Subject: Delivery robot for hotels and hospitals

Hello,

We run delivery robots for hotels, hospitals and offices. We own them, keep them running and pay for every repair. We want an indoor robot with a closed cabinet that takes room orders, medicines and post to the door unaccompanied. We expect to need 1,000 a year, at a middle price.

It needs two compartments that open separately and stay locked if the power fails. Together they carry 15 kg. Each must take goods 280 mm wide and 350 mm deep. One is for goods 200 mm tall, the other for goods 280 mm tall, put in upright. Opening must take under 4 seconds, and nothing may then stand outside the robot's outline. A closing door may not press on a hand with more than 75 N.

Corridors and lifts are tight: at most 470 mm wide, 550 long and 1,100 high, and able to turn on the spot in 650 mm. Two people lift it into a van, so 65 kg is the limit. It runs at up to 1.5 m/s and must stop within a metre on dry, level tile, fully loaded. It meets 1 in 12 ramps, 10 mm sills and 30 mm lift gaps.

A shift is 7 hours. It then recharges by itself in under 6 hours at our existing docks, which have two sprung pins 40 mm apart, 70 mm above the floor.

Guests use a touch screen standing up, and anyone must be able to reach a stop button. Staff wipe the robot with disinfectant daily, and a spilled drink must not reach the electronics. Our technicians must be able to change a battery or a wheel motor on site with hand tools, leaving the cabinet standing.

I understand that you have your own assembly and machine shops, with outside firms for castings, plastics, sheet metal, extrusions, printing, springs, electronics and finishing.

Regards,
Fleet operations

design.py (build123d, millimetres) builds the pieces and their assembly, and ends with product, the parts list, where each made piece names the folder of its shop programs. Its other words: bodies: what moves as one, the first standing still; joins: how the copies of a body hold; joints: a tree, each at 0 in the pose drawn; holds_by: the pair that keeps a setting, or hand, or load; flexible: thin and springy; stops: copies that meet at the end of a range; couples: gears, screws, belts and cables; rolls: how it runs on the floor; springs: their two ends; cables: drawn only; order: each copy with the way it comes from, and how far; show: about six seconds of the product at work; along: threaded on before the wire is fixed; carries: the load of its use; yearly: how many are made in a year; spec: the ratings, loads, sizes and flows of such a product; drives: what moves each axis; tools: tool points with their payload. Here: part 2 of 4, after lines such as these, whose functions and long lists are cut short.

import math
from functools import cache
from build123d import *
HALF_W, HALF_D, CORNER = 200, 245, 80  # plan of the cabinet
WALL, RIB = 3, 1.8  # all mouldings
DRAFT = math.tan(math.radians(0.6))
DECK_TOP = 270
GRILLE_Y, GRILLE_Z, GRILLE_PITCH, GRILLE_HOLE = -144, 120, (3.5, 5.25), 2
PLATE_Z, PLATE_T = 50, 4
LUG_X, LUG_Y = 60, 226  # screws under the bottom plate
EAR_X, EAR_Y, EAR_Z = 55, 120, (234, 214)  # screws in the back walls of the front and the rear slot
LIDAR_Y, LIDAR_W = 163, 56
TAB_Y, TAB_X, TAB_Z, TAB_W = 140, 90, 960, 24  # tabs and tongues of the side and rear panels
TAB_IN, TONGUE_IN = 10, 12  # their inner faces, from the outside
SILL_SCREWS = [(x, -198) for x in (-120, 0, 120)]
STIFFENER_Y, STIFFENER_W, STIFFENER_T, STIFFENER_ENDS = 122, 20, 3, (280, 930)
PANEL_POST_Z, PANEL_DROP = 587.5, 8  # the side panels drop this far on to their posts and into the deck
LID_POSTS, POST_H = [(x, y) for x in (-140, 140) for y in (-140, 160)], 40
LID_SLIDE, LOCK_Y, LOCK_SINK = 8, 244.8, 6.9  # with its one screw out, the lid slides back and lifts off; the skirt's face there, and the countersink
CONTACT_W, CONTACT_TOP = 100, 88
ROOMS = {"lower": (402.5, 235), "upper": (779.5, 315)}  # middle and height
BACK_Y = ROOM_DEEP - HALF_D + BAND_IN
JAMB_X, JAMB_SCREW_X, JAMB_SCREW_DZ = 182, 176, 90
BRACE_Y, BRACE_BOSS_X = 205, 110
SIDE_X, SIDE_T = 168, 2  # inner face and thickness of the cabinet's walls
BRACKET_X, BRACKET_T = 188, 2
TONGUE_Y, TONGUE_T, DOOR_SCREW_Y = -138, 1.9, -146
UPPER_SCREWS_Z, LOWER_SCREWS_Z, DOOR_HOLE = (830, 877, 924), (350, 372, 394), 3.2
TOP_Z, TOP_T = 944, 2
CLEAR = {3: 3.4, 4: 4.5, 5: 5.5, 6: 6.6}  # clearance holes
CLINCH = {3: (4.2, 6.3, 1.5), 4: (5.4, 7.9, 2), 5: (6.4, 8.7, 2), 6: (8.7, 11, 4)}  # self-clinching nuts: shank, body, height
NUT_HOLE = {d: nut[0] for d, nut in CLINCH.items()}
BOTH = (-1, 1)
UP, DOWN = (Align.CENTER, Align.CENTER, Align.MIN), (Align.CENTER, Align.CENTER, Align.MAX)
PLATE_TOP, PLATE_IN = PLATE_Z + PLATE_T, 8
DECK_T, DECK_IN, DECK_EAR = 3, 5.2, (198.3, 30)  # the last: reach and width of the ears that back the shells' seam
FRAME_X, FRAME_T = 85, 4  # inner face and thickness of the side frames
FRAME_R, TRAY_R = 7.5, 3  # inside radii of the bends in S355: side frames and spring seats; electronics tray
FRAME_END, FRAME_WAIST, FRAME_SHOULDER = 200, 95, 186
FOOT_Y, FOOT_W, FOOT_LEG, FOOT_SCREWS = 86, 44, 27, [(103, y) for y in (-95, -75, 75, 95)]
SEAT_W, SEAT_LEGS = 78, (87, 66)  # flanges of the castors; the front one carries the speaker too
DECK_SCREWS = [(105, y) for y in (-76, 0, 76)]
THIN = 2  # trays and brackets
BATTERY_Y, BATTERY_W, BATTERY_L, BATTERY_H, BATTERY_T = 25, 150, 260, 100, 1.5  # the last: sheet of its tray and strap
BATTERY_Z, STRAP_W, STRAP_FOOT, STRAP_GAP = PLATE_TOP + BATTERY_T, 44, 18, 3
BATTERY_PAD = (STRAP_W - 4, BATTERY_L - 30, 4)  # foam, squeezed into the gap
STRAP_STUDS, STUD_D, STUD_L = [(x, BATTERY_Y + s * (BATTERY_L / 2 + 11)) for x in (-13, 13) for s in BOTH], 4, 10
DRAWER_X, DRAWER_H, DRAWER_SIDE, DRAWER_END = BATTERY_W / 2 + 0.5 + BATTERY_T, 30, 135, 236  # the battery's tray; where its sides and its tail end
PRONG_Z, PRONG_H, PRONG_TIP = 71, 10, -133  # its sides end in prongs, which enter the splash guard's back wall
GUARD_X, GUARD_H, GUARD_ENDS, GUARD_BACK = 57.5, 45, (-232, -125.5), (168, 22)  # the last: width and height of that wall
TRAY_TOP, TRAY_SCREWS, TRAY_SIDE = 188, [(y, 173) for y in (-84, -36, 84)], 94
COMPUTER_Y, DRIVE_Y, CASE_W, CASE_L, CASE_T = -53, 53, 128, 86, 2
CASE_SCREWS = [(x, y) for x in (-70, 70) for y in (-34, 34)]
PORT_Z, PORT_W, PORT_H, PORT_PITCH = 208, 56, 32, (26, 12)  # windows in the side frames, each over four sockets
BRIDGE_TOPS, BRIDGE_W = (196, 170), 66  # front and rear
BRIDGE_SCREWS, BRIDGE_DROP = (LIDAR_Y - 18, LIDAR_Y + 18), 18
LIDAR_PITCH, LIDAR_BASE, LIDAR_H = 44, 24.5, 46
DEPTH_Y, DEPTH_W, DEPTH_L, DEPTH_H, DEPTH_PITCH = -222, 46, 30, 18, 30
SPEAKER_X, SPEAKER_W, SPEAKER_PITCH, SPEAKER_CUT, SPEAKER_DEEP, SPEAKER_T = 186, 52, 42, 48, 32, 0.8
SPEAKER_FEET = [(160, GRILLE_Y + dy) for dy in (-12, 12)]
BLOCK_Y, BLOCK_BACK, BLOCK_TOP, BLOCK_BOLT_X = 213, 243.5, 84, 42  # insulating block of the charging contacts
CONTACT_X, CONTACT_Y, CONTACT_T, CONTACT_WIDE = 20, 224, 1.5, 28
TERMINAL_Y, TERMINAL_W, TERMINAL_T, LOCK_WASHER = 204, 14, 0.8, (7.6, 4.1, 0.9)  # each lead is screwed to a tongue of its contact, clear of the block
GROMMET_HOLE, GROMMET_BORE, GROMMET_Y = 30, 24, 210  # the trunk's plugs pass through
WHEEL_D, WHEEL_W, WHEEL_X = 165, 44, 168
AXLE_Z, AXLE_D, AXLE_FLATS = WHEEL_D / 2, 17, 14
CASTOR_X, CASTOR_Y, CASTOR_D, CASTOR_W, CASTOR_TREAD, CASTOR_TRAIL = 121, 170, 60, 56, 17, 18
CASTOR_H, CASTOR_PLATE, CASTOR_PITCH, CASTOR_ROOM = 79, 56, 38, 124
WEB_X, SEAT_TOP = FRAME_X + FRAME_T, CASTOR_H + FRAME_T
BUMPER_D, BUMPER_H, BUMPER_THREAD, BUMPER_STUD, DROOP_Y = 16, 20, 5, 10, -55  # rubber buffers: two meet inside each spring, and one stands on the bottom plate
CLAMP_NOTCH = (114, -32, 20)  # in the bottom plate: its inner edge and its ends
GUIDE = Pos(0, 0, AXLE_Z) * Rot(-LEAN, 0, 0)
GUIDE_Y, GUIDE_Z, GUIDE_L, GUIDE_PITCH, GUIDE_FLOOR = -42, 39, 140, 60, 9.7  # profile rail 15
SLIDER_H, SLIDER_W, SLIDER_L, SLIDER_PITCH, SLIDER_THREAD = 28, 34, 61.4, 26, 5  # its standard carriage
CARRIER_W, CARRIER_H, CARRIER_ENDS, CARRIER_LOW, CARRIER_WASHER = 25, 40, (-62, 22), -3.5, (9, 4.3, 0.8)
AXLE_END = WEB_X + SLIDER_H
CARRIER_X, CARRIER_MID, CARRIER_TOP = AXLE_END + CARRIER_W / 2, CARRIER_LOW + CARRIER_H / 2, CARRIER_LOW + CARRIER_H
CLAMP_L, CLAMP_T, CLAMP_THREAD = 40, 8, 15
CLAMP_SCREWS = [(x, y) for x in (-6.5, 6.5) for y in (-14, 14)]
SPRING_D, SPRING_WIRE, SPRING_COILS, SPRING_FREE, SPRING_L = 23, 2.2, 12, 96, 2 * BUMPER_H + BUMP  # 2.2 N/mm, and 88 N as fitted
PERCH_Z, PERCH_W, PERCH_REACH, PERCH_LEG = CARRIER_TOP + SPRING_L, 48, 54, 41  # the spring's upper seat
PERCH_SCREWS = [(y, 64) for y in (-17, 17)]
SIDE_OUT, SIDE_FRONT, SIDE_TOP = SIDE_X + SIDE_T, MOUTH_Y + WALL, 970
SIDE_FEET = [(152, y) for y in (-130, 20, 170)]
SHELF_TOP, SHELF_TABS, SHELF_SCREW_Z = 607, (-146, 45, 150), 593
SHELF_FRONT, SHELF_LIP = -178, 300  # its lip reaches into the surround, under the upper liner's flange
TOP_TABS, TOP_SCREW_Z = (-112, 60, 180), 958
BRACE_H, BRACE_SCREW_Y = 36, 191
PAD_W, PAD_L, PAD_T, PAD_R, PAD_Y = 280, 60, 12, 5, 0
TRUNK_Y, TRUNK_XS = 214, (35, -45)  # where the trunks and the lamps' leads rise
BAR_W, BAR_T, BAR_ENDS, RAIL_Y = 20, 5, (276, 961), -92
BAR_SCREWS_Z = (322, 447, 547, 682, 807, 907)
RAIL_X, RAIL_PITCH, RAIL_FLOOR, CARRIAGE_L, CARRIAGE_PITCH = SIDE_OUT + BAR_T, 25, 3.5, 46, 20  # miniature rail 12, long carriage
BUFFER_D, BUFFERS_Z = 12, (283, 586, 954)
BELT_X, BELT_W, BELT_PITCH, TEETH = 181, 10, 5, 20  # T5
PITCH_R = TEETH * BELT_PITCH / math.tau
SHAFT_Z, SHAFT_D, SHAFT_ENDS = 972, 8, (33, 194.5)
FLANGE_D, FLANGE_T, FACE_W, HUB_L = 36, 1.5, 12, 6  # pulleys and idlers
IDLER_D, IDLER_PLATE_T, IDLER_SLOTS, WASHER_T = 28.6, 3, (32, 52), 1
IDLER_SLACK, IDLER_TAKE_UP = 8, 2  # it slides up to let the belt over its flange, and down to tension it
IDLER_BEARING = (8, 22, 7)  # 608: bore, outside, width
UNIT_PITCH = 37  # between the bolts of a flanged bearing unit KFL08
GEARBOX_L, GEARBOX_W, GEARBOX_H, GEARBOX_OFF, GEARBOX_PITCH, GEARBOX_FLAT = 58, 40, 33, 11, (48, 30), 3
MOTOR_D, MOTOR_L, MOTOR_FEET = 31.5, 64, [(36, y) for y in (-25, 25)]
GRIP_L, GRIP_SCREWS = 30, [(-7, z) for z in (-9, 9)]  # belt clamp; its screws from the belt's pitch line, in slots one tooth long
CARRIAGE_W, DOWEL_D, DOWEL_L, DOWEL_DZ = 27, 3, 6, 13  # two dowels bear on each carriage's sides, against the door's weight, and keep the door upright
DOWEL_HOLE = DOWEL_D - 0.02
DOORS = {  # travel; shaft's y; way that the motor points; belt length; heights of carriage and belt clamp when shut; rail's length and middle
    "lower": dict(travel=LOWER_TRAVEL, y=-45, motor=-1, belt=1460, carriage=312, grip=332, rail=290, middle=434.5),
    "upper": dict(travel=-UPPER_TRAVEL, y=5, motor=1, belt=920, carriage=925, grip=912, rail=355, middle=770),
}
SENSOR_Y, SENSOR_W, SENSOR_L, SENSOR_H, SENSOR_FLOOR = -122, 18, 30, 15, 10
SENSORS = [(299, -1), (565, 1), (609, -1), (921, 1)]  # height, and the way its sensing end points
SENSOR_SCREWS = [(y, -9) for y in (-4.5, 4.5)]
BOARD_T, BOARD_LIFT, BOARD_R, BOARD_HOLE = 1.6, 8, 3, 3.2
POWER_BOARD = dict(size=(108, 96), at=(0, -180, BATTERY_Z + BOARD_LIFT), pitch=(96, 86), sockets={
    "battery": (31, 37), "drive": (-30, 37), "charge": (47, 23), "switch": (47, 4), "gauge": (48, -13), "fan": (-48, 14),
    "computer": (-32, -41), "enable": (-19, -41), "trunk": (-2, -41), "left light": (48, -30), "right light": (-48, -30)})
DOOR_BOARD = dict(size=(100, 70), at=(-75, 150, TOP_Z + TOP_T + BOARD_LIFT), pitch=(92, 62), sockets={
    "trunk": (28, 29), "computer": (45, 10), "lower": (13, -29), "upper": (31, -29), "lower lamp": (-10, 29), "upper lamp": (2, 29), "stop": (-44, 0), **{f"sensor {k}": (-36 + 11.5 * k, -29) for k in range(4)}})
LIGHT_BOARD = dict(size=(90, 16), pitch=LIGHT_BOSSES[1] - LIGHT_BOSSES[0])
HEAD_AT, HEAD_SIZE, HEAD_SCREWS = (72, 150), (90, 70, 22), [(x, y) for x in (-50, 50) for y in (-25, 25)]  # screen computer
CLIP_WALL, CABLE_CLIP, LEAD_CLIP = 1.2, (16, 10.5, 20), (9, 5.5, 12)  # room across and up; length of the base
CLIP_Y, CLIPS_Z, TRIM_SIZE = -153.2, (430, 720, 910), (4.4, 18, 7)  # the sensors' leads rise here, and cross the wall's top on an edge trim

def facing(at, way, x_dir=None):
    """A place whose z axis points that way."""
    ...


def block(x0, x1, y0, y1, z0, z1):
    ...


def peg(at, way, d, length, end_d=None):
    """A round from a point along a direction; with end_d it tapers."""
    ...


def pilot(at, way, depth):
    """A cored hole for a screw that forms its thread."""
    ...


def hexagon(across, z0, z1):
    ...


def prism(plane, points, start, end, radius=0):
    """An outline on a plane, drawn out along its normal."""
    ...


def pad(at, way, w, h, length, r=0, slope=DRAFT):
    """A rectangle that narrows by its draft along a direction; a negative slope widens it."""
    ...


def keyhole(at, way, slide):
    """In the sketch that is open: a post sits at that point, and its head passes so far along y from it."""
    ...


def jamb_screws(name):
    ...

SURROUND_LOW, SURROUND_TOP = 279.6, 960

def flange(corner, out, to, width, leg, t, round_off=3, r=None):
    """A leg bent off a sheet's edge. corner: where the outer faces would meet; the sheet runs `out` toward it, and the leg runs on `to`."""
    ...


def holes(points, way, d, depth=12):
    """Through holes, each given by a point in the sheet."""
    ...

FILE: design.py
def window(at, way, w, h, r, depth=12):
    """A cut-out with round corners; with r = w / 2 or h / 2, a slot."""
    with BuildPart() as part:
        with BuildSketch(Plane(facing(at, way))):
            SlotOverall(max(w, h), 2 * r, rotation=90 * (h > w)) if 2 * r == min(w, h) else RectangleRounded(w, h, r)
        extrude(amount=depth / 2, both=True)
    return part.part


def grid(dx, dy):
    return [(i * dx / 2, k * dy / 2) for i in BOTH for k in BOTH]


def mirrored(points):
    """The points of the +x side, on both sides."""
    return [(s * x, *rest) for s in BOTH for x, *rest in points]


def board_screws(board):
    return [(board["at"][0] + x, board["at"][1] + y) for x, y in grid(*board["pitch"])]


def drill_at(points, d):
    """Round holes in the sketch that is open."""
    return [Pos(*at) * Face(Wire.make_circle(d / 2)) for at in points]


# ================================================================ Chassis
CASTOR_HOLES, BLOCK_BOLTS = grid(CASTOR_PITCH, CASTOR_PITCH), mirrored([(BLOCK_BOLT_X, CONTACT_Y)])
BRIDGE_HOLES = [(s * y, top - BRIDGE_DROP) for s, top in zip(BOTH, BRIDGE_TOPS) for y in BRIDGE_SCREWS]


def leaning(points):
    """Points (y, z) of a wheel's guide, in the robot's y and z."""
    return [tuple((GUIDE * Pos(0, y, z)).position)[1:] for y, z in points]


GUIDE_HOLES, PERCH_HOLES = leaning([(GUIDE_Y, GUIDE_Z + k * GUIDE_PITCH) for k in (-1, 0, 1)]), leaning(PERCH_SCREWS)


def make_bottom_plate():
    with BuildPart() as plate:
        with BuildSketch(Plane.XY.offset(PLATE_Z)) as outline:
            RectangleRounded(2 * (HALF_W - PLATE_IN), 2 * (HALF_D - PLATE_IN), CORNER - PLATE_IN)
            with GridLocations(2 * CASTOR_X + 32, 2 * CASTOR_Y + 48, 2, 2):  # the castors' wells open to the corners
                Rectangle(120, 120, mode=Mode.SUBTRACT)
            with GridLocations(2 * CASTOR_X, 2 * CASTOR_Y, 2, 2):
                Circle(CASTOR_ROOM / 2, mode=Mode.SUBTRACT)
            with GridLocations(2 * (WHEEL_X + 4), 0, 2, 1):
                Rectangle(60, WHEEL_D + 26, mode=Mode.SUBTRACT)
            inner, front, back = CLAMP_NOTCH
            with Locations(*mirrored([(inner + 20, (front + back) / 2)])):
                Rectangle(40, back - front, mode=Mode.SUBTRACT)
            fillet([v for v in outline.vertices() if abs(v.X) > CASTOR_X - CASTOR_ROOM / 2 + 1], 3)
            add(drill_at(mirrored(FOOT_SCREWS), CLEAR[6]), mode=Mode.SUBTRACT)
            add(drill_at(grid(2 * LUG_X, 2 * LUG_Y) + BLOCK_BOLTS, 4) + drill_at(board_screws(POWER_BOARD), 3) + drill_at(mirrored([(CARRIER_X, DROOP_Y)]), BUMPER_THREAD), mode=Mode.SUBTRACT)
        extrude(amount=PLATE_T)
    return plate.part


def make_left_frame():
    """At each end a half-round relief parts the foot from the castor's seat."""
    t, r, x, under = FRAME_T, FRAME_R, FRAME_X, DECK_TOP - DECK_T
    foot, seat, heel, toe = PLATE_TOP + r + t, CASTOR_H + r + t, FOOT_Y + FOOT_W / 2, FRAME_END - SEAT_W
    with BuildPart() as frame:
        with BuildSketch(Plane.YZ.offset(x)) as web:
            with BuildLine():
                Polyline((toe, seat), (FRAME_END, seat), (FRAME_END, FRAME_SHOULDER), (FRAME_WAIST, FRAME_SHOULDER), (FRAME_WAIST, under - r - t), (0, under - r - t))
                Polyline((0, foot), (heel, foot), (heel, seat))
                SagittaArc((heel, seat), (toe, seat), (toe - heel) / 2)
                mirror(about=Plane.YZ)
            make_face()
            fillet([v for v in web.vertices() if v.Y == FRAME_SHOULDER], 6)
            with Locations((COMPUTER_Y, PORT_Z), (DRIVE_Y, PORT_Z)):
                RectangleRounded(PORT_W, PORT_H, 6, mode=Mode.SUBTRACT)
        extrude(amount=t)
        add([flange((x, s * FOOT_Y, PLATE_TOP), (0, 0, -1), (1, 0, 0), FOOT_W, FOOT_LEG, t, r=r) for s in BOTH])
        add([flange((x, s * (FRAME_END - SEAT_W / 2), CASTOR_H), (0, 0, -1), (1, 0, 0), SEAT_W, leg, t, 6, r) for s, leg in zip(BOTH, SEAT_LEGS)])
        add([flange((x, y, under), (0, 0, 1), (1, 0, 0), 38, 29, t, r=r) for _, y in DECK_SCREWS])
        add(holes([(*at, PLATE_TOP) for at in FOOT_SCREWS], (0, 0, 1), NUT_HOLE[6]) + holes([(*at, under) for at in DECK_SCREWS], (0, 0, 1), NUT_HOLE[5]), mode=Mode.SUBTRACT)
        add(holes([(CASTOR_X + dx, s * CASTOR_Y + dy, CASTOR_H) for s in BOTH for dx, dy in CASTOR_HOLES], (0, 0, 1), CLEAR[6]) + holes([(*at, SEAT_TOP) for at in SPEAKER_FEET], (0, 0, 1), NUT_HOLE[4]), mode=Mode.SUBTRACT)
        for places, d in ((TRAY_SCREWS + BRIDGE_HOLES, CLEAR[4]), (GUIDE_HOLES, NUT_HOLE[4]), (PERCH_HOLES, NUT_HOLE[5])):
            add(holes([(x, *at) for at in places], (1, 0, 0), d), mode=Mode.SUBTRACT)
    return frame.part


def make_right_frame():
    with BuildPart() as frame:
        add(make_left_frame())
        mirror(about=Plane.YZ, mode=Mode.REPLACE)
    return frame.part


def make_splash_guard():
    """Stands between the front castors and the power board, and drains at the front; its back wall holds the battery's tray down."""
    t, x, (front, back) = BATTERY_T, GUARD_X, GUARD_ENDS
    with BuildPart() as guard:
        add(block(2 * t - x, x - 2 * t, front, back - 2 * t, PLATE_TOP, PLATE_TOP + t))
        add([flange((s * x, (front + back - 3 * t) / 2, PLATE_TOP), (s, 0, 0), (0, 0, 1), back - 3 * t - front, GUARD_H, t, 5) for s in BOTH])
        add(flange((0, back, PLATE_TOP), (0, 1, 0), (0, 0, 1), 2 * (x - 3 * t), PRONG_Z - PLATE_TOP, t, 0))
        add(window((0, back - t / 2, PRONG_Z), (0, 1, 0), *GUARD_BACK, 3, t))
        add([window((s * (DRAWER_X - t / 2), back, PRONG_Z), (0, 1, 0), t + 1.5, PRONG_H + 0.8, 0.3) for s in BOTH], mode=Mode.SUBTRACT)
        add(holes([(*at, PLATE_TOP) for at in board_screws(POWER_BOARD)], (0, 0, 1), CLEAR[3]), mode=Mode.SUBTRACT)
    return guard.part


def make_battery_tray():
    """A drawer: its prongs hold it in front, and the contact block's two bolts behind."""
    t, x, front, back = BATTERY_T, DRAWER_X, BATTERY_Y - BATTERY_L / 2, BATTERY_Y + BATTERY_L / 2
    half = [(STRAP_W / 2, front - STRAP_FOOT - 0.5), (STRAP_W / 2, front), (x - 2 * t, front), (x - 2 * t, back), (CONTACT_W / 2, back + 20), (CONTACT_W / 2, DRAWER_END)]
    prong = [(front + 1, PRONG_H / 2), (PRONG_TIP + 4, PRONG_H / 2), (PRONG_TIP, PRONG_H / 2 - 2)]
    with BuildPart() as tray:
        with BuildSketch(Plane.XY.offset(PLATE_TOP)) as floor:
            Polygon(*half, *[(-u, v) for u, v in half[::-1]], align=None)
            fillet([v for v in floor.vertices() if not front <= v.Y <= back], 3)
            add(drill_at(STRAP_STUDS, STUD_D) + drill_at(BLOCK_BOLTS, CLEAR[4]), mode=Mode.SUBTRACT)
        extrude(amount=t)
        for s in BOTH:
            add(flange((s * x, (front + DRAWER_SIDE) / 2, PLATE_TOP), (s, 0, 0), (0, 0, 1), DRAWER_SIDE - front, DRAWER_H, t, 5))
            add(prism(Plane.YZ, [(y, PRONG_Z + k * z) for k in BOTH for y, z in prong[::k]], s * (x - t / 2) - t / 2, s * (x - t / 2) + t / 2))
    return tray.part


STRAP_TOP = BATTERY_Z + BATTERY_H + STRAP_GAP + BATTERY_T


def make_battery_strap():
    t, y = BATTERY_T, BATTERY_L / 2 + 0.5
    with BuildPart() as strap:
        add(block(-STRAP_W / 2, STRAP_W / 2, BATTERY_Y + t - y, BATTERY_Y + y - t, STRAP_TOP - t, STRAP_TOP))
        for s in BOTH:
            add(flange((0, BATTERY_Y + s * (y + t), STRAP_TOP), (0, s, 0), (0, 0, -1), STRAP_W, STRAP_TOP - BATTERY_Z - 2 * t, t, 0))
            add(flange((0, BATTERY_Y + s * y, BATTERY_Z), (0, 0, -1), (0, s, 0), STRAP_W, STRAP_FOOT, t))
        add(holes([(*at, BATTERY_Z) for at in STRAP_STUDS], (0, 0, 1), CLEAR[4] + 0.5), mode=Mode.SUBTRACT)
    return strap.part


def foam(w, length, t):
    with BuildPart() as part:
        with BuildSketch():
            RectangleRounded(w, length, PAD_R)
        extrude(amount=t)
    return part.part


def make_battery_pad():
    return foam(*BATTERY_PAD)


def make_liner_pad():
    return foam(PAD_W, PAD_L, PAD_T)


def make_electronics_tray():
    t, r, z = THIN, TRAY_R, TRAY_TOP - THIN
    with BuildPart() as tray:
        with BuildSketch(Plane.XY.offset(z)):
            Rectangle(2 * (FRAME_X - r - t), 2 * (EAR_Y - r - t))
            with GridLocations(0, 2 * EAR_Y, 1, 2):  # the harness rises here
                RectangleRounded(80, 40, 5, mode=Mode.SUBTRACT)
            add(drill_at([(x, mid + y) for mid in (COMPUTER_Y, DRIVE_Y) for x, y in CASE_SCREWS], NUT_HOLE[4]), mode=Mode.SUBTRACT)
        extrude(amount=t)
        nut = round(GUIDE_HOLES[-1][0])
        for start, end in ((-TRAY_SIDE, nut - 7), (nut + 7, TRAY_SIDE)):  # they brace the frames on both sides of the guides' top nuts
            add([flange((s * FRAME_X, (start + end) / 2, TRAY_TOP), (s, 0, 0), (0, 0, -1), end - start, 23, t, r=r) for s in BOTH])
        for s, height in zip(BOTH, EAR_Z):  # ears that the shells are screwed to
            add([flange((x, s * EAR_Y, z), (0, s, 0), (0, 0, 1), 30, height + 9 - z, t, r=r) for x in (-EAR_X, EAR_X)])
            add(holes([(x, s * EAR_Y, height) for x in (-EAR_X, EAR_X)], (0, 1, 0), NUT_HOLE[4]), mode=Mode.SUBTRACT)
        add(holes(mirrored([(FRAME_X, *at) for at in TRAY_SCREWS]), (1, 0, 0), NUT_HOLE[4]), mode=Mode.SUBTRACT)
    return tray.part


def make_sensor_bridge():
    """Its top lies on z = 0, with the lidar's axis at the origin and the nose toward -y."""
    t, nose = THIN, DEPTH_Y + LIDAR_Y
    with BuildPart() as bridge:
        with BuildSketch(Plane.XY.offset(-t)):
            Rectangle(2 * (FRAME_X - 2 * t), BRIDGE_W)
            with Locations((0, nose + 15)):
                RectangleRounded(DEPTH_W + 4, DEPTH_L + 28, 4)
            add(drill_at(grid(LIDAR_PITCH, LIDAR_PITCH) + mirrored([(DEPTH_PITCH / 2, nose)]), CLEAR[3]), mode=Mode.SUBTRACT)
        extrude(amount=t)
        add([flange((s * FRAME_X, 0, 0), (s, 0, 0), (0, 0, -1), BRIDGE_W, BRIDGE_DROP + 8, t) for s in BOTH])
        add(holes(mirrored([(FRAME_X, y - LIDAR_Y, -BRIDGE_DROP) for y in BRIDGE_SCREWS]), (1, 0, 0), NUT_HOLE[4]), mode=Mode.SUBTRACT)
    return bridge.part


def make_speaker_bracket():
    """The speaker's axis is x, and its seat lies on x = 0."""
    t, foot, w = THIN, SEAT_TOP - GRILLE_Z, SPEAKER_W + 6
    with BuildPart() as bracket:
        add(block(-t, 0, -w / 2, w / 2, foot + 2 * t, w / 2))
        fillet(bracket.edges().filter_by(Axis.X).group_by(Axis.Z)[-1], 5)
        add(flange((0, 0, foot), (0, 0, -1), (-1, 0, 0), w, 34, t))
        add(holes([(0, 0, 0)], (1, 0, 0), SPEAKER_CUT) + holes([(0, *at) for at in grid(SPEAKER_PITCH, SPEAKER_PITCH)], (1, 0, 0), NUT_HOLE[3]), mode=Mode.SUBTRACT)
        add(holes([(x - SPEAKER_X, y - GRILLE_Y, foot) for x, y in SPEAKER_FEET], (0, 0, 1), CLEAR[4]), mode=Mode.SUBTRACT)
    return bracket.part


def tapped(at, way, d, thread, core, deep):
    """A blind thread, the tap drill's hole beyond it and the drill's point."""
    tip = Vector(at) + Vector(way) * deep
    return [peg(at, way, d, thread), peg(at, way, core, deep), Solid.make_cone(core / 2, 0, 0.3 * core, Plane(facing(tip, way)))]


CONTACT_THREAD, BLOCK_CHAMFER = 12, 1.2


def make_contact_block():
    with BuildPart() as body:
        add(block(-CONTACT_W / 2, CONTACT_W / 2, BLOCK_Y, BLOCK_BACK, BATTERY_Z, BLOCK_TOP))
        chamfer(body.edges().filter_by(Axis.X).group_by(Axis.Z)[-1], BLOCK_CHAMFER)  # room for the contacts' bends
        add(holes([(*at, BLOCK_TOP) for at in BLOCK_BOLTS], (0, 0, 1), CLEAR[4], 70), mode=Mode.SUBTRACT)
        for s in BOTH:
            add(tapped((s * CONTACT_X, CONTACT_Y, BLOCK_TOP), (0, 0, -1), 4, CONTACT_THREAD, 3.3, CONTACT_THREAD + 3), mode=Mode.SUBTRACT)
    return body.part


def make_charging_contact():
    """The screw's axis is z; the dock presses the leg that hangs down against the block, and the tongue in front takes the lead."""
    t, back, tongue = CONTACT_T, BLOCK_BACK + CONTACT_T - CONTACT_Y, TERMINAL_Y - CONTACT_Y
    half = [(TERMINAL_W / 2, tongue - TERMINAL_W / 2), (TERMINAL_W / 2, -8), (CONTACT_WIDE / 2, -8), (CONTACT_WIDE / 2, back - 2 * t)]
    with BuildPart() as contact:
        add(prism(Plane.XY, half + [(-x, y) for x, y in half[::-1]], 0, t))
        fillet(contact.edges().filter_by(Axis.Z).filter_by_position(Axis.Y, 2 * tongue, 0), 3)
        add(flange((0, back, t), (0, 1, 0), (0, 0, -1), CONTACT_WIDE, 26, t))
        add(holes([(0, 0, 0)], (0, 0, 1), CLEAR[4]) + holes([(0, tongue, 0)], (0, 0, 1), NUT_HOLE[4]), mode=Mode.SUBTRACT)
    return contact.part


def make_deck():
    slot_in, slot = TONGUE_IN - WALL / 2, (TAB_W + 0.8, WALL + 0.6)
    with BuildPart() as deck:
        with BuildSketch(Plane.XY.offset(DECK_TOP - DECK_T)):
            RectangleRounded(2 * (HALF_W - DECK_IN), 2 * (HALF_D - DECK_IN), CORNER - DECK_IN)
            RectangleRounded(2 * DECK_EAR[0], DECK_EAR[1], 2)
            with GridLocations(2 * (HALF_W - slot_in), 2 * TAB_Y, 2, 2):  # for the panels' tongues
                Rectangle(*slot[::-1], mode=Mode.SUBTRACT)
            with Locations(*mirrored([(TAB_X, HALF_D - slot_in)])):
                Rectangle(*slot, mode=Mode.SUBTRACT)
            add(drill_at(mirrored(DECK_SCREWS), CLEAR[5]) + drill_at(mirrored(SIDE_FEET), NUT_HOLE[5]) + drill_at(SILL_SCREWS, NUT_HOLE[4]) + drill_at([(TRUNK_XS[0], GROMMET_Y)], GROMMET_HOLE), mode=Mode.SUBTRACT)
        extrude(amount=DECK_T)
    return deck.part


# ================================================================ Suspension
AXLE_SLOT, AXLE_SEAT, BUMPER_TAP = AXLE_D + 0.2, AXLE_FLATS / 2 - CARRIER_LOW, BUMPER_STUD + 2  # width and depth of the axle's slot; thread for the buffer
CARRIER_HOLES = [(GUIDE_Y + y, CARRIER_MID + z) for y, z in grid(SLIDER_PITCH, SLIDER_PITCH)]


def make_carrier():
    """The axle runs along x, and the spring stands over it."""
    with BuildPart() as carrier:
        add(block(-CARRIER_W / 2, CARRIER_W / 2, *CARRIER_ENDS, CARRIER_LOW, CARRIER_TOP))
        with Locations((0, 0, CARRIER_LOW)):
            Box(CARRIER_W, AXLE_SLOT, AXLE_SEAT, align=UP, mode=Mode.SUBTRACT)
        for x, y in CLAMP_SCREWS:
            add(tapped((x, y, CARRIER_LOW), (0, 0, 1), 5, CLAMP_THREAD, 4.2, CLAMP_THREAD + 3), mode=Mode.SUBTRACT)
        add(tapped((0, 0, CARRIER_TOP), (0, 0, -1), BUMPER_THREAD, BUMPER_TAP, 4.2, BUMPER_TAP + 3), mode=Mode.SUBTRACT)
        add(holes([(0, *at) for at in CARRIER_HOLES], (1, 0, 0), CLEAR[4], CARRIER_W), mode=Mode.SUBTRACT)
    return carrier.part


def make_axle_clamp():
    with BuildPart() as clamp:
        with BuildSketch():
            Rectangle(CARRIER_W, CLAMP_L)
            add(drill_at(CLAMP_SCREWS, CLEAR[5]), mode=Mode.SUBTRACT)
        extrude(amount=CLAMP_T)
    return clamp.part


def make_spring_seat():
    """Its leg lies on the frame at x = 0, and the spring bears on z = 0."""
    t, r = FRAME_T, FRAME_R
    with BuildPart() as seat:
        add(block(r + t, PERCH_REACH, -PERCH_W / 2, PERCH_W / 2, 0, t))
        fillet(seat.edges().filter_by(Axis.Z).group_by(Axis.X)[-1], 10)
        add(flange((0, 0, t), (-1, 0, 0), (0, 0, -1), PERCH_W, PERCH_LEG, t, r=r))
        add(holes([(0, y, z - PERCH_Z) for y, z in PERCH_SCREWS], (1, 0, 0), CLEAR[5]) + holes([(CARRIER_X - WEB_X, 0, 0)], (0, 0, 1), BUMPER_THREAD), mode=Mode.SUBTRACT)
    return seat.part


def make_wheel_spring():
    return tube(SPRING_D, SPRING_D - 2 * SPRING_WIRE, SPRING_L)


def tube(d, bore, length):
    with BuildPart() as part:
        with BuildSketch():
            Circle(d / 2)
            Circle(bore / 2, mode=Mode.SUBTRACT)
        extrude(amount=length)
    return part.part


# ================================================================ Cabinet frame
def idler_z(door):
    return SHAFT_Z - (DOORS[door]["belt"] - TEETH * BELT_PITCH) / 2


def rail_holes(length):
    count = int((length - 10) / RAIL_PITCH) + 1
    return [(k - (count - 1) / 2) * RAIL_PITCH for k in range(count)]


def rail_screws(door):
    """Heights of the screws: every second hole, from both ends."""
    places = rail_holes(DOORS[door]["rail"])
    return [DOORS[door]["middle"] + z for k, z in enumerate(places) if min(k, len(places) - 1 - k) % 2 == 0]


SENSOR_HOLES = [(SENSOR_Y + y, height + way * z) for height, way in SENSORS for y, z in SENSOR_SCREWS]
IDLER_HOLES = [(DOORS[door]["y"], idler_z(door) + z) for door in DOORS for z in IDLER_SLOTS]
UNIT_HOLES = [(DOORS[door]["y"] + s * UNIT_PITCH / 2, SHAFT_Z) for door in DOORS for s in BOTH]
BAR_HOLES = [(RAIL_Y, z) for z in BAR_SCREWS_Z]
SHELF_HOLES = [(y, SHELF_SCREW_Z) for y in SHELF_TABS]
TOP_HOLES = [(y, TOP_SCREW_Z) for y in TOP_TABS]
PANEL_POSTS = [(s * STIFFENER_Y, PANEL_POST_Z) for s in BOTH]
IDLER_SLIDE, IDLER_MID = IDLER_SLACK + IDLER_TAKE_UP, (IDLER_SLACK - IDLER_TAKE_UP) / 2
BRACE_HOLES = [(BRACE_SCREW_Y, mid + s * 9) for mid, _ in ROOMS.values() for s in BOTH]

def make_left_wall():
    t, front, back, foot = SIDE_T, SIDE_FRONT + 2 * SIDE_T, BRACE_Y + THIN, DECK_TOP + 2 * SIDE_T
    ahead, behind = DOORS["lower"]["y"] - 28, DOORS["upper"]["y"] + 28
    outline = [(front, foot), (back, foot), (back, SIDE_TOP), (behind + 10, SIDE_TOP), (behind, SHAFT_Z + 16), (ahead, SHAFT_Z + 16), (ahead - 10, SIDE_TOP), (front, SIDE_TOP)]
    with BuildPart() as wall:
        add(prism(Plane.YZ, outline, SIDE_X, SIDE_OUT))
        fillet([e for e in wall.edges().filter_by(Axis.X) if e.center().Z > TOP_Z], 5)
        add(flange((SIDE_OUT, SIDE_FEET[1][1], DECK_TOP), (0, 0, -1), (-1, 0, 0), 330, 28, t))
        add(flange((SIDE_X, SIDE_FRONT, (SURROUND_LOW + TOP_Z) / 2), (0, -1, 0), (1, 0, 0), 656, JAMB_X - SIDE_X, t, 2))
        add([window((SIDE_X, 104, mid + 8), (1, 0, 0), 136, h - 20, 20) for mid, h in ROOMS.values()], mode=Mode.SUBTRACT)
        add([window((SIDE_X, DOORS[door]["y"], idler_z(door) + IDLER_MID), (1, 0, 0), 10, IDLER_SLIDE + 10, 5) for door in DOORS], mode=Mode.SUBTRACT)
        for places, d in ((SENSOR_HOLES, NUT_HOLE[3]), (IDLER_HOLES + PANEL_POSTS + [(s * TAB_Y, TAB_Z) for s in BOTH], NUT_HOLE[4]),
                          (SHELF_HOLES + TOP_HOLES + BRACE_HOLES + UNIT_HOLES + BAR_HOLES, CLEAR[4]), ([(DOORS[door]["y"], SHAFT_Z) for door in DOORS], 12)):
            add(holes([(SIDE_X, *at) for at in places], (1, 0, 0), d), mode=Mode.SUBTRACT)
        add(holes([(*at, DECK_TOP) for at in SIDE_FEET], (0, 0, 1), CLEAR[5]), mode=Mode.SUBTRACT)
        add(holes([(x, SIDE_FRONT, z) for name in ROOMS for x, z in jamb_screws(name) if x > 0], (0, 1, 0), NUT_HOLE[3]), mode=Mode.SUBTRACT)
    return wall.part


def make_right_wall():
    with BuildPart() as wall:
        add(make_left_wall())
        mirror(about=Plane.YZ, mode=Mode.REPLACE)
    return wall.part


def make_shelf():
    t, back = THIN, BACK_Y - 8
    half = [(SHELF_LIP / 2, SHELF_FRONT + 2 * t), (SHELF_LIP / 2, SIDE_FRONT), (SIDE_X - 2 * t, SIDE_FRONT + 3 * t), (SIDE_X - 2 * t, back)]
    with BuildPart() as shelf:
        add(prism(Plane.XY, half + [(-x, y) for x, y in half[::-1]], SHELF_TOP - t, SHELF_TOP))
        add([flange((s * SIDE_X, y, SHELF_TOP), (s, 0, 0), (0, 0, -1), 26, 22, t) for s in BOTH for y in SHELF_TABS])
        add(flange((0, SHELF_FRONT, SHELF_TOP), (0, -1, 0), (0, 0, -1), SHELF_LIP, 22, t))
        add(holes(mirrored([(SIDE_X, *at) for at in SHELF_HOLES]), (1, 0, 0), NUT_HOLE[4]), mode=Mode.SUBTRACT)
    return shelf.part


def make_brace():
    """Its middle lies on z = 0."""
    t = THIN
    with BuildPart() as brace:
        add(block(2 * t - SIDE_X, SIDE_X - 2 * t, BRACE_Y, BRACE_Y + t, -BRACE_H / 2, BRACE_H / 2))
        add([flange((s * SIDE_X, BRACE_Y + t, 0), (s, 0, 0), (0, -1, 0), BRACE_H, 24, t) for s in BOTH])
        add(holes(mirrored([(SIDE_X, y, z - ROOMS["lower"][0]) for y, z in BRACE_HOLES[:2]]), (1, 0, 0), NUT_HOLE[4]), mode=Mode.SUBTRACT)
        add(holes(mirrored([(BRACE_BOSS_X, BRACE_Y, 0)]), (0, 1, 0), CLEAR[3]), mode=Mode.SUBTRACT)
    return brace.part


def gearbox_y(door):
    return DOORS[door]["y"] + DOORS[door]["motor"] * GEARBOX_OFF


MOTOR_FOOT_HOLES = [(x, gearbox_y(door) + y) for door in DOORS for x, y in MOTOR_FEET]
HEAD_HOLES = [(HEAD_AT[0] + x, HEAD_AT[1] + y) for x, y in HEAD_SCREWS]
LOCK_TAB_Y = LOCK_Y - WALL - BOARD_LIFT  # a spacer reaches from this tab to the lid


def make_top_plate():
    t, front, back = TOP_T, SIDE_FRONT + 2, HALF_D - TAB_IN
    half = [(SIDE_X - 2 * t, front + 2 * t), (SIDE_X - 2 * t, BRACE_Y), (TAB_X + 20, back - 2 * t)]
    with BuildPart() as plate:
        with BuildSketch(Plane.XY.offset(TOP_Z)):
            Polygon(*half, *[(-x, y) for x, y in half[::-1]], align=None)
            with Locations((0, LOCK_TAB_Y - 2 * t)):  # the lock's tab is set back, between two reliefs
                Rectangle(TAB_W + 4 * t, 4 * t, align=(Align.CENTER, Align.MIN), mode=Mode.SUBTRACT)
                with GridLocations(TAB_W + 2 * t, 0, 2, 1):
                    Rectangle(2 * t, 2 * t, mode=Mode.SUBTRACT)
            add([keyhole(at, 1, LID_SLIDE) for at in LID_POSTS], mode=Mode.SUBTRACT)
            add(drill_at(MOTOR_FOOT_HOLES, NUT_HOLE[4]) + drill_at(HEAD_HOLES + board_screws(DOOR_BOARD), NUT_HOLE[3]) + drill_at([(x, GROMMET_Y) for x in TRUNK_XS], GROMMET_HOLE), mode=Mode.SUBTRACT)
        extrude(amount=t)
        add([flange((s * SIDE_X, y, TOP_Z), (s, 0, 0), (0, 0, 1), 32, 22, t) for s in BOTH for y in TOP_TABS])
        add([flange((x, y, TOP_Z), (0, 1, 0), (0, 0, 1), TAB_W, 24, t) for x, y in ((-TAB_X, back), (0, LOCK_TAB_Y), (TAB_X, back))])
        add(flange((0, front, TOP_Z), (0, -1, 0), (0, 0, 1), 300, 14, t))
        add(holes(mirrored([(SIDE_X, *at) for at in TOP_HOLES]), (1, 0, 0), NUT_HOLE[4]) + holes(mirrored([(TAB_X, back, TAB_Z)]), (0, 1, 0), NUT_HOLE[4]), mode=Mode.SUBTRACT)
        add(holes([(0, LOCK_TAB_Y, TAB_Z)], (0, 1, 0), NUT_HOLE[3]), mode=Mode.SUBTRACT)
    return plate.part


# ================================================================ Door drives
def make_rail_bar():
    with BuildPart() as bar:
        add(block(-BAR_T / 2, BAR_T / 2, -BAR_W / 2, BAR_W / 2, *BAR_ENDS))
        add(holes([(0, 0, z) for door in DOORS for z in rail_screws(door)], (1, 0, 0), 3) + holes([(0, 0, z) for z in BUFFERS_Z + BAR_SCREWS_Z], (1, 0, 0), 4), mode=Mode.SUBTRACT)
    return bar.part


def carriage_screws(door):
    return [(RAIL_Y + y, DOORS[door]["carriage"] + z) for y, z in grid(CARRIAGE_PITCH, CARRIAGE_PITCH)]


def dowels(door):
    """Behind the carriage's top and in front of its foot."""
    return [(RAIL_Y + s * ((CARRIAGE_W + DOWEL_D) / 2 + 0.03), DOORS[door]["carriage"] + s * DOWEL_DZ) for s in BOTH]


def grip_screws(door):
    return [(DOORS[door]["y"] - PITCH_R + y, DOORS[door]["grip"] + z) for y, z in GRIP_SCREWS]


def door_bracket(door, outline, heights, d):
    """Joins carriage, belt clamp and door, and is the sensors' target. Its x and y are the robot's y and z."""
    with BuildPart() as bracket:
        with BuildSketch() as plate:
            Polygon(*outline, align=None)
            fillet(plate.vertices(), 0.9)
            add(drill_at(carriage_screws(door), CLEAR[3]) + drill_at(dowels(door), DOWEL_HOLE) + drill_at([(DOOR_SCREW_Y, z) for z in heights], d), mode=Mode.SUBTRACT)
            with Locations(*grip_screws(door)):
                SlotCenterToCenter(BELT_PITCH, CLEAR[3], rotation=90, mode=Mode.SUBTRACT)
        extrude(amount=BRACKET_T)
    return bracket.part


def make_lower_door_bracket():
    """Its front edge, with the small step, shows at the foot of the lower door."""
    outline = [(-169, 282), (-76, 282), (-76, 316), (-54, 316), (-54, 348), (-108, 348), (-113, 333), (-131, 333), (-136, 342), (-136, 402), (-156, 402), (-156, 314), (-171, 314), (-171, 302), (-169, 302)]
    return door_bracket("lower", outline, LOWER_SCREWS_Z, DOOR_HOLE)


def make_upper_door_bracket():
    outline = [(-153, 820), (-137, 820), (-137, 898), (-130, 906), (-108, 906), (-100, 896), (-4, 896), (-4, 928), (-66, 928), (-71, 943), (-108, 943), (-114, 934), (-153, 934)]
    return door_bracket("upper", outline, UPPER_SCREWS_Z, NUT_HOLE[3])


TOOTH = [(-1.32, -0.35), (-0.89, -1.55), (0.89, -1.55), (1.32, -0.35)]  # T5: along the belt, and out from its pitch line
BELT_BACK = 0.65
GRIP_H = BRACKET_X - BELT_X + BELT_W / 2 + 0.5


def make_belt_clamp():
    """Its seat lies on z = 0 and the belt's pitch line on the y axis, with the teeth toward +x."""
    floor, play = BRACKET_X - BELT_X - BELT_W / 2 - 0.2, 0.06
    with BuildPart() as clamp:
        add([pad((-2.5, 0, 0), (0, 0, 1), 16, GRIP_L, floor, 2), pad((0.5, 0, 0), (0, 0, 1), 7.6, GRIP_L - 0.4, GRIP_H, 1)])
        for x, y in GRIP_SCREWS:
            add([peg((x, y, 0), (0, 0, 1), 5.8, GRIP_H - 1, 5.4), pad((x + 3, y, 0), (0, 0, 1), 3, 1.6, GRIP_H - 2)])
        for z, more in ((floor, 0), (GRIP_H, DRAFT * (GRIP_H - floor))):
            gap, teeth = play + more, range(-GRIP_L // BELT_PITCH // 2, GRIP_L // BELT_PITCH // 2)
            with BuildSketch(Plane.XY.offset(z)):
                ends = [(gap - TOOTH[0][1], GRIP_L), (-BELT_BACK - gap, GRIP_L), (-BELT_BACK - gap, -GRIP_L), (gap - TOOTH[0][1], -GRIP_L)]
                Polygon(*[(gap - out, (k + 0.5) * BELT_PITCH + along + math.copysign(0.7 * gap, along)) for k in teeth for along, out in TOOTH], *ends, align=None)
        loft(ruled=True, mode=Mode.SUBTRACT)
        add([pilot((*at, 0), (0, 0, 1), GRIP_H - 2.5) for at in GRIP_SCREWS], mode=Mode.SUBTRACT)
    return clamp.part


def make_motor_bracket():
    """The gearbox's middle lies on the x axis and its face on x = 0; the slot takes the shaft on either side."""
    t, foot, w = THIN, TOP_Z + TOP_T - SHAFT_Z, GEARBOX_L + 4
    with BuildPart() as bracket:
        add(block(0, t, -w / 2, w / 2, foot + 2 * t, GEARBOX_W / 2 + 2))
        fillet(bracket.edges().filter_by(Axis.X).group_by(Axis.Z)[-1], 4)
        add(flange((0, 0, foot), (0, 0, -1), (1, 0, 0), w, 28, t))
        add([window((0, 0, 0), (1, 0, 0), 2 * GEARBOX_OFF + 14, 14, 7), *holes([(0, *at) for at in grid(*GEARBOX_PITCH)], (1, 0, 0), CLEAR[4])], mode=Mode.SUBTRACT)
        add(holes([(x - GEARBOX_H / 2, y, foot) for x, y in MOTOR_FEET], (0, 0, 1), CLEAR[4]), mode=Mode.SUBTRACT)
    return bracket.part


SHAFT_L, SHAFT_FLAT, SHAFT_FLAT_L = SHAFT_ENDS[1] - SHAFT_ENDS[0], 3.5, 11  # flats for the set screws, from the axis


def make_half_shaft():
    with BuildPart() as shaft:
        Cylinder(SHAFT_D / 2, SHAFT_L, align=UP)
        chamfer(shaft.edges().filter_by(GeomType.CIRCLE), 0.5)
        add([block(SHAFT_FLAT, SHAFT_D, -SHAFT_D, SHAFT_D, z, z + SHAFT_FLAT_L) for z in (0, SHAFT_L - SHAFT_FLAT_L)], mode=Mode.SUBTRACT)
    return shaft.part


IDLER_L = FACE_W + 2 * FLANGE_T
IDLER_SEAT, IDLER_BORE, IDLER_PASS = (IDLER_L - IDLER_BEARING[2]) / 2, IDLER_BEARING[1] - 0.01, 19


def make_idler():
    with BuildPart() as idler:
        Cylinder(FLANGE_D / 2, IDLER_L, align=UP)
        with BuildSketch(Plane.XY.offset(FLANGE_T)):
            Circle(FLANGE_D)
            Circle(IDLER_D / 2, mode=Mode.SUBTRACT)
        extrude(amount=FACE_W, mode=Mode.SUBTRACT)
        with Locations((0, 0, IDLER_L)):
            CounterBoreHole(IDLER_PASS / 2, IDLER_BORE / 2, IDLER_L - IDLER_SEAT)
        chamfer(idler.edges().group_by(Axis.Z)[-1].sort_by(SortBy.LENGTH)[0], 0.5)
    return idler.part


STUB_COLLAR = (12, BELT_X - IDLER_BEARING[2] / 2 - SIDE_OUT - IDLER_PLATE_T)
STUB_D, STUB_L, STUB_BORE = IDLER_BEARING[0] - 0.02, STUB_COLLAR[1] + IDLER_BEARING[2] - 0.3, 5.2


def make_idler_stub():
    with BuildPart() as stub:
        Cylinder(STUB_COLLAR[0] / 2, STUB_COLLAR[1], align=UP)
        Cylinder(STUB_D / 2, STUB_L, align=UP)
        chamfer(stub.edges().group_by(Axis.Z)[-1], 0.3)
        Cylinder(STUB_BORE / 2, STUB_L, align=UP, mode=Mode.SUBTRACT)
    return stub.part


def make_idler_plate():
    """Slides on its slots to tension the belt."""
    with BuildPart() as plate:
        with BuildSketch():
            with Locations((0, IDLER_SLOTS[1] / 2)):
                RectangleRounded(20, IDLER_SLOTS[1] + 20, 4)
            Circle(NUT_HOLE[5] / 2, mode=Mode.SUBTRACT)
            with Locations(*[(0, y - IDLER_MID) for y in IDLER_SLOTS]):
                SlotCenterToCenter(IDLER_SLIDE, CLEAR[4], rotation=90, mode=Mode.SUBTRACT)
        extrude(amount=IDLER_PLATE_T)
    return plate.part


# ================================================================ Circuit boards, bare
def bare_board(size, screws):
    with BuildPart() as board:
        with BuildSketch():
            RectangleRounded(*size, BOARD_R)
            add(drill_at(screws, BOARD_HOLE), mode=Mode.SUBTRACT)
        extrude(amount=BOARD_T)
    return board.part


def make_power_board():
    return bare_board(POWER_BOARD["size"], grid(*POWER_BOARD["pitch"]))


def make_door_board():
    return bare_board(DOOR_BOARD["size"], grid(*DOOR_BOARD["pitch"]))


def make_light_board():
    return bare_board(LIGHT_BOARD["size"], mirrored([(LIGHT_BOARD["pitch"] / 2, 0)]))


# ================================================================ Bought: screws and small parts
BUTTON_HEADS = {3: (5.7, 1.65, 2), 4: (7.6, 2.2, 2.5), 5: (9.5, 2.75, 3), 6: (10.5, 3.3, 4), 8: (14, 4.4, 5)}  # across, high, key
CAP_HEADS = {3: (5.5, 3, 2.5), 4: (7, 4, 3), 5: (8.5, 5, 4)}
SUNK_HEADS = {3: (6.7, 1.85, 2)}
LOCK_NUTS = {4: (7, 3.2, 5), 6: (10, 5.2, 7)}  # across flats; height of the hexagon and overall


def make_button_screw(d, length):
    head, high, key = BUTTON_HEADS[d]
    with BuildPart() as screw:
        with BuildSketch(Plane.XZ):
            with BuildLine():
                Polyline((0.6 * key, high), (0, high), (0, -length), (0.39 * d, -length), (d / 2, 0.12 * d - length), (d / 2, 0), (head / 2, 0), (head / 2, 0.15 * high))
                RadiusArc((head / 2, 0.15 * high), (0.6 * key, high), -0.62 * head)
            make_face()
        revolve(axis=Axis.Z)
        add(hexagon(key, 0.4 * high, high), mode=Mode.SUBTRACT)
    return screw.part


def make_cap_screw(d, length):
    head, high, key = CAP_HEADS[d]
    with BuildPart() as screw:
        Cylinder(head / 2, high, align=UP)
        Cylinder(d / 2, length, align=DOWN)
        chamfer(screw.edges().group_by(Axis.Z)[0], 0.11 * d)
        add(hexagon(key, 0.45 * high, high), mode=Mode.SUBTRACT)
    return screw.part


def make_sunk_screw(d, length):
    head, high, key = SUNK_HEADS[d]
    with BuildPart() as screw:
        Cone(d / 2, head / 2, high, align=DOWN)
        Cylinder(d / 2, length, align=DOWN)
        chamfer(screw.edges().group_by(Axis.Z)[0], 0.1 * d)
        add(hexagon(key, -0.7 * high, 0), mode=Mode.SUBTRACT)
    return screw.part


def make_tapping_screw(length):
    with BuildPart() as screw:
        with BuildSketch(Plane.XZ):
            Polygon((0, -length), (0.3, -length), (1.45, 2.3 - length), (1.45, 0), (2.75, 0), (2.75, 1.4), (1.8, 2.4), (0, 2.4), align=None)
        revolve(axis=Axis.Z)
        add([block(-w, w, -h, h, 1.1, 2.4) for w, h in ((1.4, 0.3), (0.3, 1.4))], mode=Mode.SUBTRACT)
    return screw.part


def make_set_screw(d, length):
    with BuildPart() as screw:
        Cylinder(d / 2, length, align=DOWN)
        chamfer(screw.edges().group_by(Axis.Z)[0], 0.11 * d)
        add(hexagon(d / 2, -0.4 * length, 0), mode=Mode.SUBTRACT)
    return screw.part


def make_insert(d, length):
    with BuildPart() as insert:
        Cylinder((d + 1) / 2, length, align=DOWN)
        Cylinder(d / 2, length, align=DOWN, mode=Mode.SUBTRACT)
    return insert.part


def make_clinch_nut(d):
    shank, body, high = CLINCH[d]
    with BuildPart() as nut:
        Cylinder(body / 2, high, align=UP)
        Cylinder(shank / 2, 0.9, align=DOWN)
        Cylinder(d / 2, 2 * high, mode=Mode.SUBTRACT)
    return nut.part


def make_lock_nut(d):
    across, body, high = LOCK_NUTS[d]
    with BuildPart() as nut:
        add(hexagon(across, 0, body))
        Cylinder(0.47 * across, high, align=UP)
        chamfer(nut.edges().group_by(Axis.Z)[-1], 0.07 * across)
        Cylinder(d / 2, high, align=UP, mode=Mode.SUBTRACT)
    return nut.part


def make_washer():
    return tube(10, 5.3, WASHER_T)


def make_pin(d, length):
    with BuildPart() as pin:
        Cylinder(d / 2, length, align=UP)
        chamfer(pin.edges().filter_by(GeomType.CIRCLE), 0.1 * d)
    return pin.part


def make_stud(d, length):
    with BuildPart() as stud:
        Cylinder(d / 2, length, align=UP)
        chamfer(stud.edges().group_by(Axis.Z)[-1], 0.11 * d)
    return stud.part


def make_buffer(d, height, thread, stud):
    with BuildPart() as buffer:
        Cylinder(d / 2, height, align=UP)
        fillet(buffer.edges().group_by(Axis.Z)[-1], 1)
        Cylinder(thread / 2, stud, align=DOWN)
    return buffer.part


def make_clip(w, h, length):
    """It sticks on z = 0, and the cables run along y."""
    with BuildPart() as clip:
        Box(w + 2 * CLIP_WALL, length, CLIP_WALL, align=UP)
        Box(w + 2 * CLIP_WALL, length / 2, h + 2 * CLIP_WALL, align=UP)
        add(block(-w / 2, w / 2, -length, length, CLIP_WALL, CLIP_WALL + h), mode=Mode.SUBTRACT)
    return clip.part


def make_edge_trim():
    """The sheet's edge lies on z = 0, along y."""
    with BuildPart() as trim:
        with Locations((0, 0, 1.5)):
            Box(*TRIM_SIZE, align=DOWN)
        fillet(trim.edges().filter_by(Axis.Y).group_by(Axis.Z)[-1], 1.5)
        Box(SIDE_T, *TRIM_SIZE[1:], align=DOWN, mode=Mode.SUBTRACT)
    return trim.part


BARREL_D, BARREL_AT, BARREL_L = 4, 7, 4.8  # crimp ring terminal M4


def make_ring_terminal():
    """Its ring lies on z = 0, and the wire leaves along x."""
    with BuildPart() as terminal:
        with BuildSketch():
            Circle(8.5 / 2)
            Rectangle(BARREL_AT + 0.6, 3.4, align=(Align.MIN, Align.CENTER))
            Circle(4.3 / 2, mode=Mode.SUBTRACT)
        extrude(amount=TERMINAL_T)
        add(facing((BARREL_AT, 0, BARREL_D / 2), (1, 0, 0)) * tube(BARREL_D, BARREL_D - 2 * TERMINAL_T, BARREL_L))
    return terminal.part


def make_terminal_sleeve():
    with BuildPart() as sleeve:
        add(facing((BARREL_AT + 0.8, 0, BARREL_D / 2), (1, 0, 0)) * tube(4.9, BARREL_D + 0.06, 10.5))
    return sleeve.part


STANDOFFS = {3: (5.5, 6), 4: (7, 8)}  # across flats; length of the stud and depth of the thread


def make_standoff(d, length):
    across, stud = STANDOFFS[d]
    with BuildPart() as standoff:
        add(hexagon(across, 0, length))
        Cylinder(d / 2, stud, align=DOWN)
        with Locations((0, 0, length)):
            Cylinder(d / 2, stud, align=DOWN, mode=Mode.SUBTRACT)
    return standoff.part


def make_grommet(panel):
    with BuildPart() as grommet:
        Cylinder(GROMMET_HOLE / 2 + 1.5, 1.5, align=UP)
        fillet(grommet.edges().filter_by(GeomType.CIRCLE), 0.6)
        Cylinder(GROMMET_HOLE / 2, panel, align=DOWN)
        add(peg((0, 0, -panel), (0, 0, -1), GROMMET_HOLE + 1.4, 2, GROMMET_HOLE - 1.4))  # the lip that snaps through
        Cylinder(GROMMET_BORE / 2, 20, mode=Mode.SUBTRACT)
    return grommet.part


# ================================================================ Bought: hub motor, with its axis along z and its middle at the origin
RIM_D, STATOR_D, STATOR_W, HUB_BEARING, HUB_INSIDE = 128, 110, 22, (35, 10), 18
SHOULDER_Z, AXLE_TIP = AXLE_END + CARRIER_W - WHEEL_X, AXLE_END - WHEEL_X


def make_hub_stator():
    with BuildPart() as stator:
        with BuildSketch():
            Circle(STATOR_D / 2)
            with PolarLocations(STATOR_D / 2 - 5, 27):
                Rectangle(14, 3, mode=Mode.SUBTRACT)
        extrude(amount=STATOR_W / 2, both=True)
        add([peg((0, 0, s * 5), (0, 0, s), STATOR_D - 36, STATOR_W) for s in BOTH], mode=Mode.SUBTRACT)
        add([peg((0, 0, AXLE_TIP), (0, 0, 1), AXLE_D, HUB_INSIDE - AXLE_TIP), peg((0, 0, SHOULDER_Z), (0, 0, 1), AXLE_D + 5, 4), peg((0, 0, -8), (0, 0, 1), AXLE_D + 5, 16)])
        add([block(-10, 10, y, y + 5, AXLE_TIP, SHOULDER_Z) for y in (AXLE_FLATS / 2, -AXLE_FLATS / 2 - 5)], mode=Mode.SUBTRACT)
        add(peg((0, 0, AXLE_TIP), (0, 0, 1), 7, 40), mode=Mode.SUBTRACT)  # the cable leaves through the axle
    return stator.part


def make_hub_rotor():
    r, half, (seat, wide), end, cover = RIM_D / 2, WHEEL_W / 2 - 1, HUB_BEARING, HUB_INSIDE, HUB_INSIDE - 2
    with BuildPart() as rotor:
        with BuildSketch(Plane.XZ):
            outside = [(0, half), (seat / 2 + 6, half), (seat / 2 + 10, half - 1.5), (r - 8, half - 1.5), (r - 6, half), (r, half), (r, -half), (AXLE_D / 2 + 1, -half)]
            inside = [(seat / 2, end), (seat / 2, end - wide), (seat / 2 + 4, end - wide), (seat / 2 + 4, cover), (r - 5, cover)]
            Polygon(*outside, (AXLE_D / 2 + 1, -end), *[(x, -z) for x, z in inside], *inside[::-1], (12, end), (12, end + 0.6), (0, end + 0.6), align=None)
        revolve(axis=Axis.Z)
    return rotor.part


def make_hub_magnets():
    with BuildPart() as ring:
        with BuildSketch():
            Circle(RIM_D / 2 - 5)
            Circle(STATOR_D / 2 + 0.7, mode=Mode.SUBTRACT)
            with PolarLocations(STATOR_D / 2 + 0.7, 30):
                Rectangle(4, 1, mode=Mode.SUBTRACT)
        extrude(amount=STATOR_W / 2, both=True)
    return ring.part


def make_hub_bearing():
    return tube(HUB_BEARING[0], AXLE_D + 0.06, HUB_BEARING[1])


def make_tyre():
    with BuildPart() as tyre:
        with BuildSketch(Plane.XZ) as section:
            with Locations((RIM_D / 2, 0)):
                Rectangle((WHEEL_D - RIM_D) / 2, WHEEL_W, align=(Align.MIN, Align.CENTER))
            fillet(section.vertices().group_by(Axis.X)[-1], 9)
            with Locations((WHEEL_D / 2, -6), (WHEEL_D / 2, 6)):
                Rectangle(4, 2, mode=Mode.SUBTRACT)
        revolve(axis=Axis.Z)
    return tyre.part


# ================================================================ Bought: profile rail 15 and its carriage, along x and seated on z = 0
def guide_section(more):
    half = [(7.5 + more, -more), (7.5 + more, 6.8), (5.5 + more, 8.7), (5.5 + more, 10.2), (7.5 + more, 12), (7.5 + more, 15 + more)]
    return half + [(-y, z) for y, z in half[::-1]]


def make_wheel_rail():
    with BuildPart() as rail:
        add(prism(Plane.YZ, guide_section(0), -GUIDE_L / 2, GUIDE_L / 2))
        with Locations((0, 0, 15)):
            with GridLocations(GUIDE_PITCH, 0, len(GUIDE_HOLES), 1):
                CounterBoreHole(CLEAR[4] / 2, 7.5 / 2, 15 - GUIDE_FLOOR, 15)
    return rail.part


def make_wheel_carriage():
    with BuildPart() as carriage:
        add([block(-19.7, 19.7, -SLIDER_W / 2, SLIDER_W / 2, 4.3, SLIDER_H), block(-SLIDER_L / 2, SLIDER_L / 2, -16.5, 16.5, 4.3, SLIDER_H - 1.2)])
        add(prism(Plane.YZ, guide_section(0.03), -SLIDER_L, SLIDER_L), mode=Mode.SUBTRACT)
        add([peg((*at, SLIDER_H), (0, 0, -1), 4, SLIDER_THREAD) for at in grid(SLIDER_PITCH, SLIDER_PITCH)], mode=Mode.SUBTRACT)
    return carriage.part


# ================================================================ Bought: twin-wheel castor, its seat on z = 0 and its wheels toward -y
CASTOR_AXLE = (0, -CASTOR_TRAIL, CASTOR_D / 2 - CASTOR_H)
CASTOR_SEAT, CASTOR_RACE, CASTOR_CORE = 4, 10, 45


def make_castor_mount():
    with BuildPart() as mount:
        with BuildSketch():
            RectangleRounded(CASTOR_PLATE, CASTOR_PLATE, 6)
            add(drill_at(CASTOR_HOLES, CLEAR[6]), mode=Mode.SUBTRACT)
        extrude(amount=-CASTOR_SEAT)
        Cylinder(16, CASTOR_RACE, align=DOWN)
        Cylinder(4, 36, align=DOWN)
    return mount.part


def make_castor_fork():
    gap = CASTOR_W - 2 * CASTOR_TREAD - 1
    with BuildPart() as fork:
        add(peg((0, 0, -CASTOR_RACE - 0.05), (0, 0, -1), 30, 5))
        with BuildSketch(Plane.YZ):
            with BuildSketch(mode=Mode.PRIVATE) as ends:
                with Locations(CASTOR_AXLE[1:]):
                    Circle(19)
                with Locations((0, -CASTOR_RACE - 16)):
                    Rectangle(24, 26)
            make_hull(ends.sketch.edges())
        extrude(amount=gap / 2, both=True)
        add(holes([CASTOR_AXLE], (1, 0, 0), 8, CASTOR_W - 8))
        Cylinder(4.05, 36.1, align=DOWN, mode=Mode.SUBTRACT)
    return fork.part


def make_castor_wheel():
    """Its inner face lies on z = 0."""
    with BuildPart() as wheel:
        Cylinder(CASTOR_CORE / 2, CASTOR_TREAD - 0.5, align=UP)
        with BuildSketch(Plane.XY.offset(CASTOR_TREAD)):
            Circle(CASTOR_CORE / 2 - 3)
            Circle(7, mode=Mode.SUBTRACT)
        extrude(amount=-2, mode=Mode.SUBTRACT)
        Cylinder(4.05, CASTOR_TREAD - 3.9, align=UP, mode=Mode.SUBTRACT)
    return wheel.part


def make_castor_tread():
    with BuildPart() as tread:
        Cylinder(CASTOR_D / 2, CASTOR_TREAD, align=UP)
        fillet(tread.edges().filter_by(GeomType.CIRCLE), 4)
        Cylinder(CASTOR_CORE / 2, CASTOR_TREAD, align=UP, mode=Mode.SUBTRACT)
    return tread.part


# ================================================================ Bought: door drives
def rail_section(more):
    """Miniature rail 12: 8 high, with a waist of 10 for the balls."""
    half = [(6 + more, -more), (6 + more, 4.4), (5 + more, 5.4), (6 + more, 6.4), (6 + more, 8 + more)]
    return half + [(-y, z) for y, z in half[::-1]]


def make_rail(length):
    """It runs along x and seats on z = 0."""
    with BuildPart() as rail:
        add(prism(Plane.YZ, rail_section(0), -length / 2, length / 2))
        with Locations(*[(x, 0, 8) for x in rail_holes(length)]):
            CounterBoreHole(3.5 / 2, 6 / 2, 8 - RAIL_FLOOR, 8)
    return rail.part


def make_carriage():
    with BuildPart() as carriage:
        add([block(-16.2, 16.2, -CARRIAGE_W / 2, CARRIAGE_W / 2, 3, 13), block(-CARRIAGE_L / 2, CARRIAGE_L / 2, -13, 13, 3, 12.5)])
        add(prism(Plane.YZ, rail_section(0.03), -30, 30), mode=Mode.SUBTRACT)
        add([peg((*at, 13), (0, 0, -1), 3, 3.5) for at in grid(CARRIAGE_PITCH, CARRIAGE_PITCH)], mode=Mode.SUBTRACT)
    return carriage.part


MOTOR_END = -GEARBOX_OFF - GEARBOX_L / 2 - MOTOR_L
MOTOR_PLUG = (MOTOR_END + 6, 0, -GEARBOX_H - 3)


def make_gearbox():
    """Its face lies on z = 0, with the output on the z axis and the motor toward -x."""
    with BuildPart() as gearbox:
        with BuildSketch():
            with Locations((-GEARBOX_OFF, 0)):
                RectangleRounded(GEARBOX_L, GEARBOX_W, 3)
        extrude(amount=-GEARBOX_H)
        Cylinder(13 / 2, 1, align=UP)
        add(holes([(0, 0, 0)], (0, 0, 1), SHAFT_D + 0.1, 80), mode=Mode.SUBTRACT)
        add([peg((x - GEARBOX_OFF, y, 0), (0, 0, -1), 4, 6) for x, y in grid(*GEARBOX_PITCH)], mode=Mode.SUBTRACT)
    return gearbox.part


def make_door_motor():
    with BuildPart() as motor:
        add(peg((MOTOR_END, 0, -GEARBOX_H / 2), (1, 0, 0), MOTOR_D, MOTOR_L))
        fillet(motor.edges().group_by(Axis.X)[0], 1.5)
        add(pad(MOTOR_PLUG, (0, 0, 1), 8, 14, 8, 0, 0))  # socket on the encoder's cap
    return motor.part
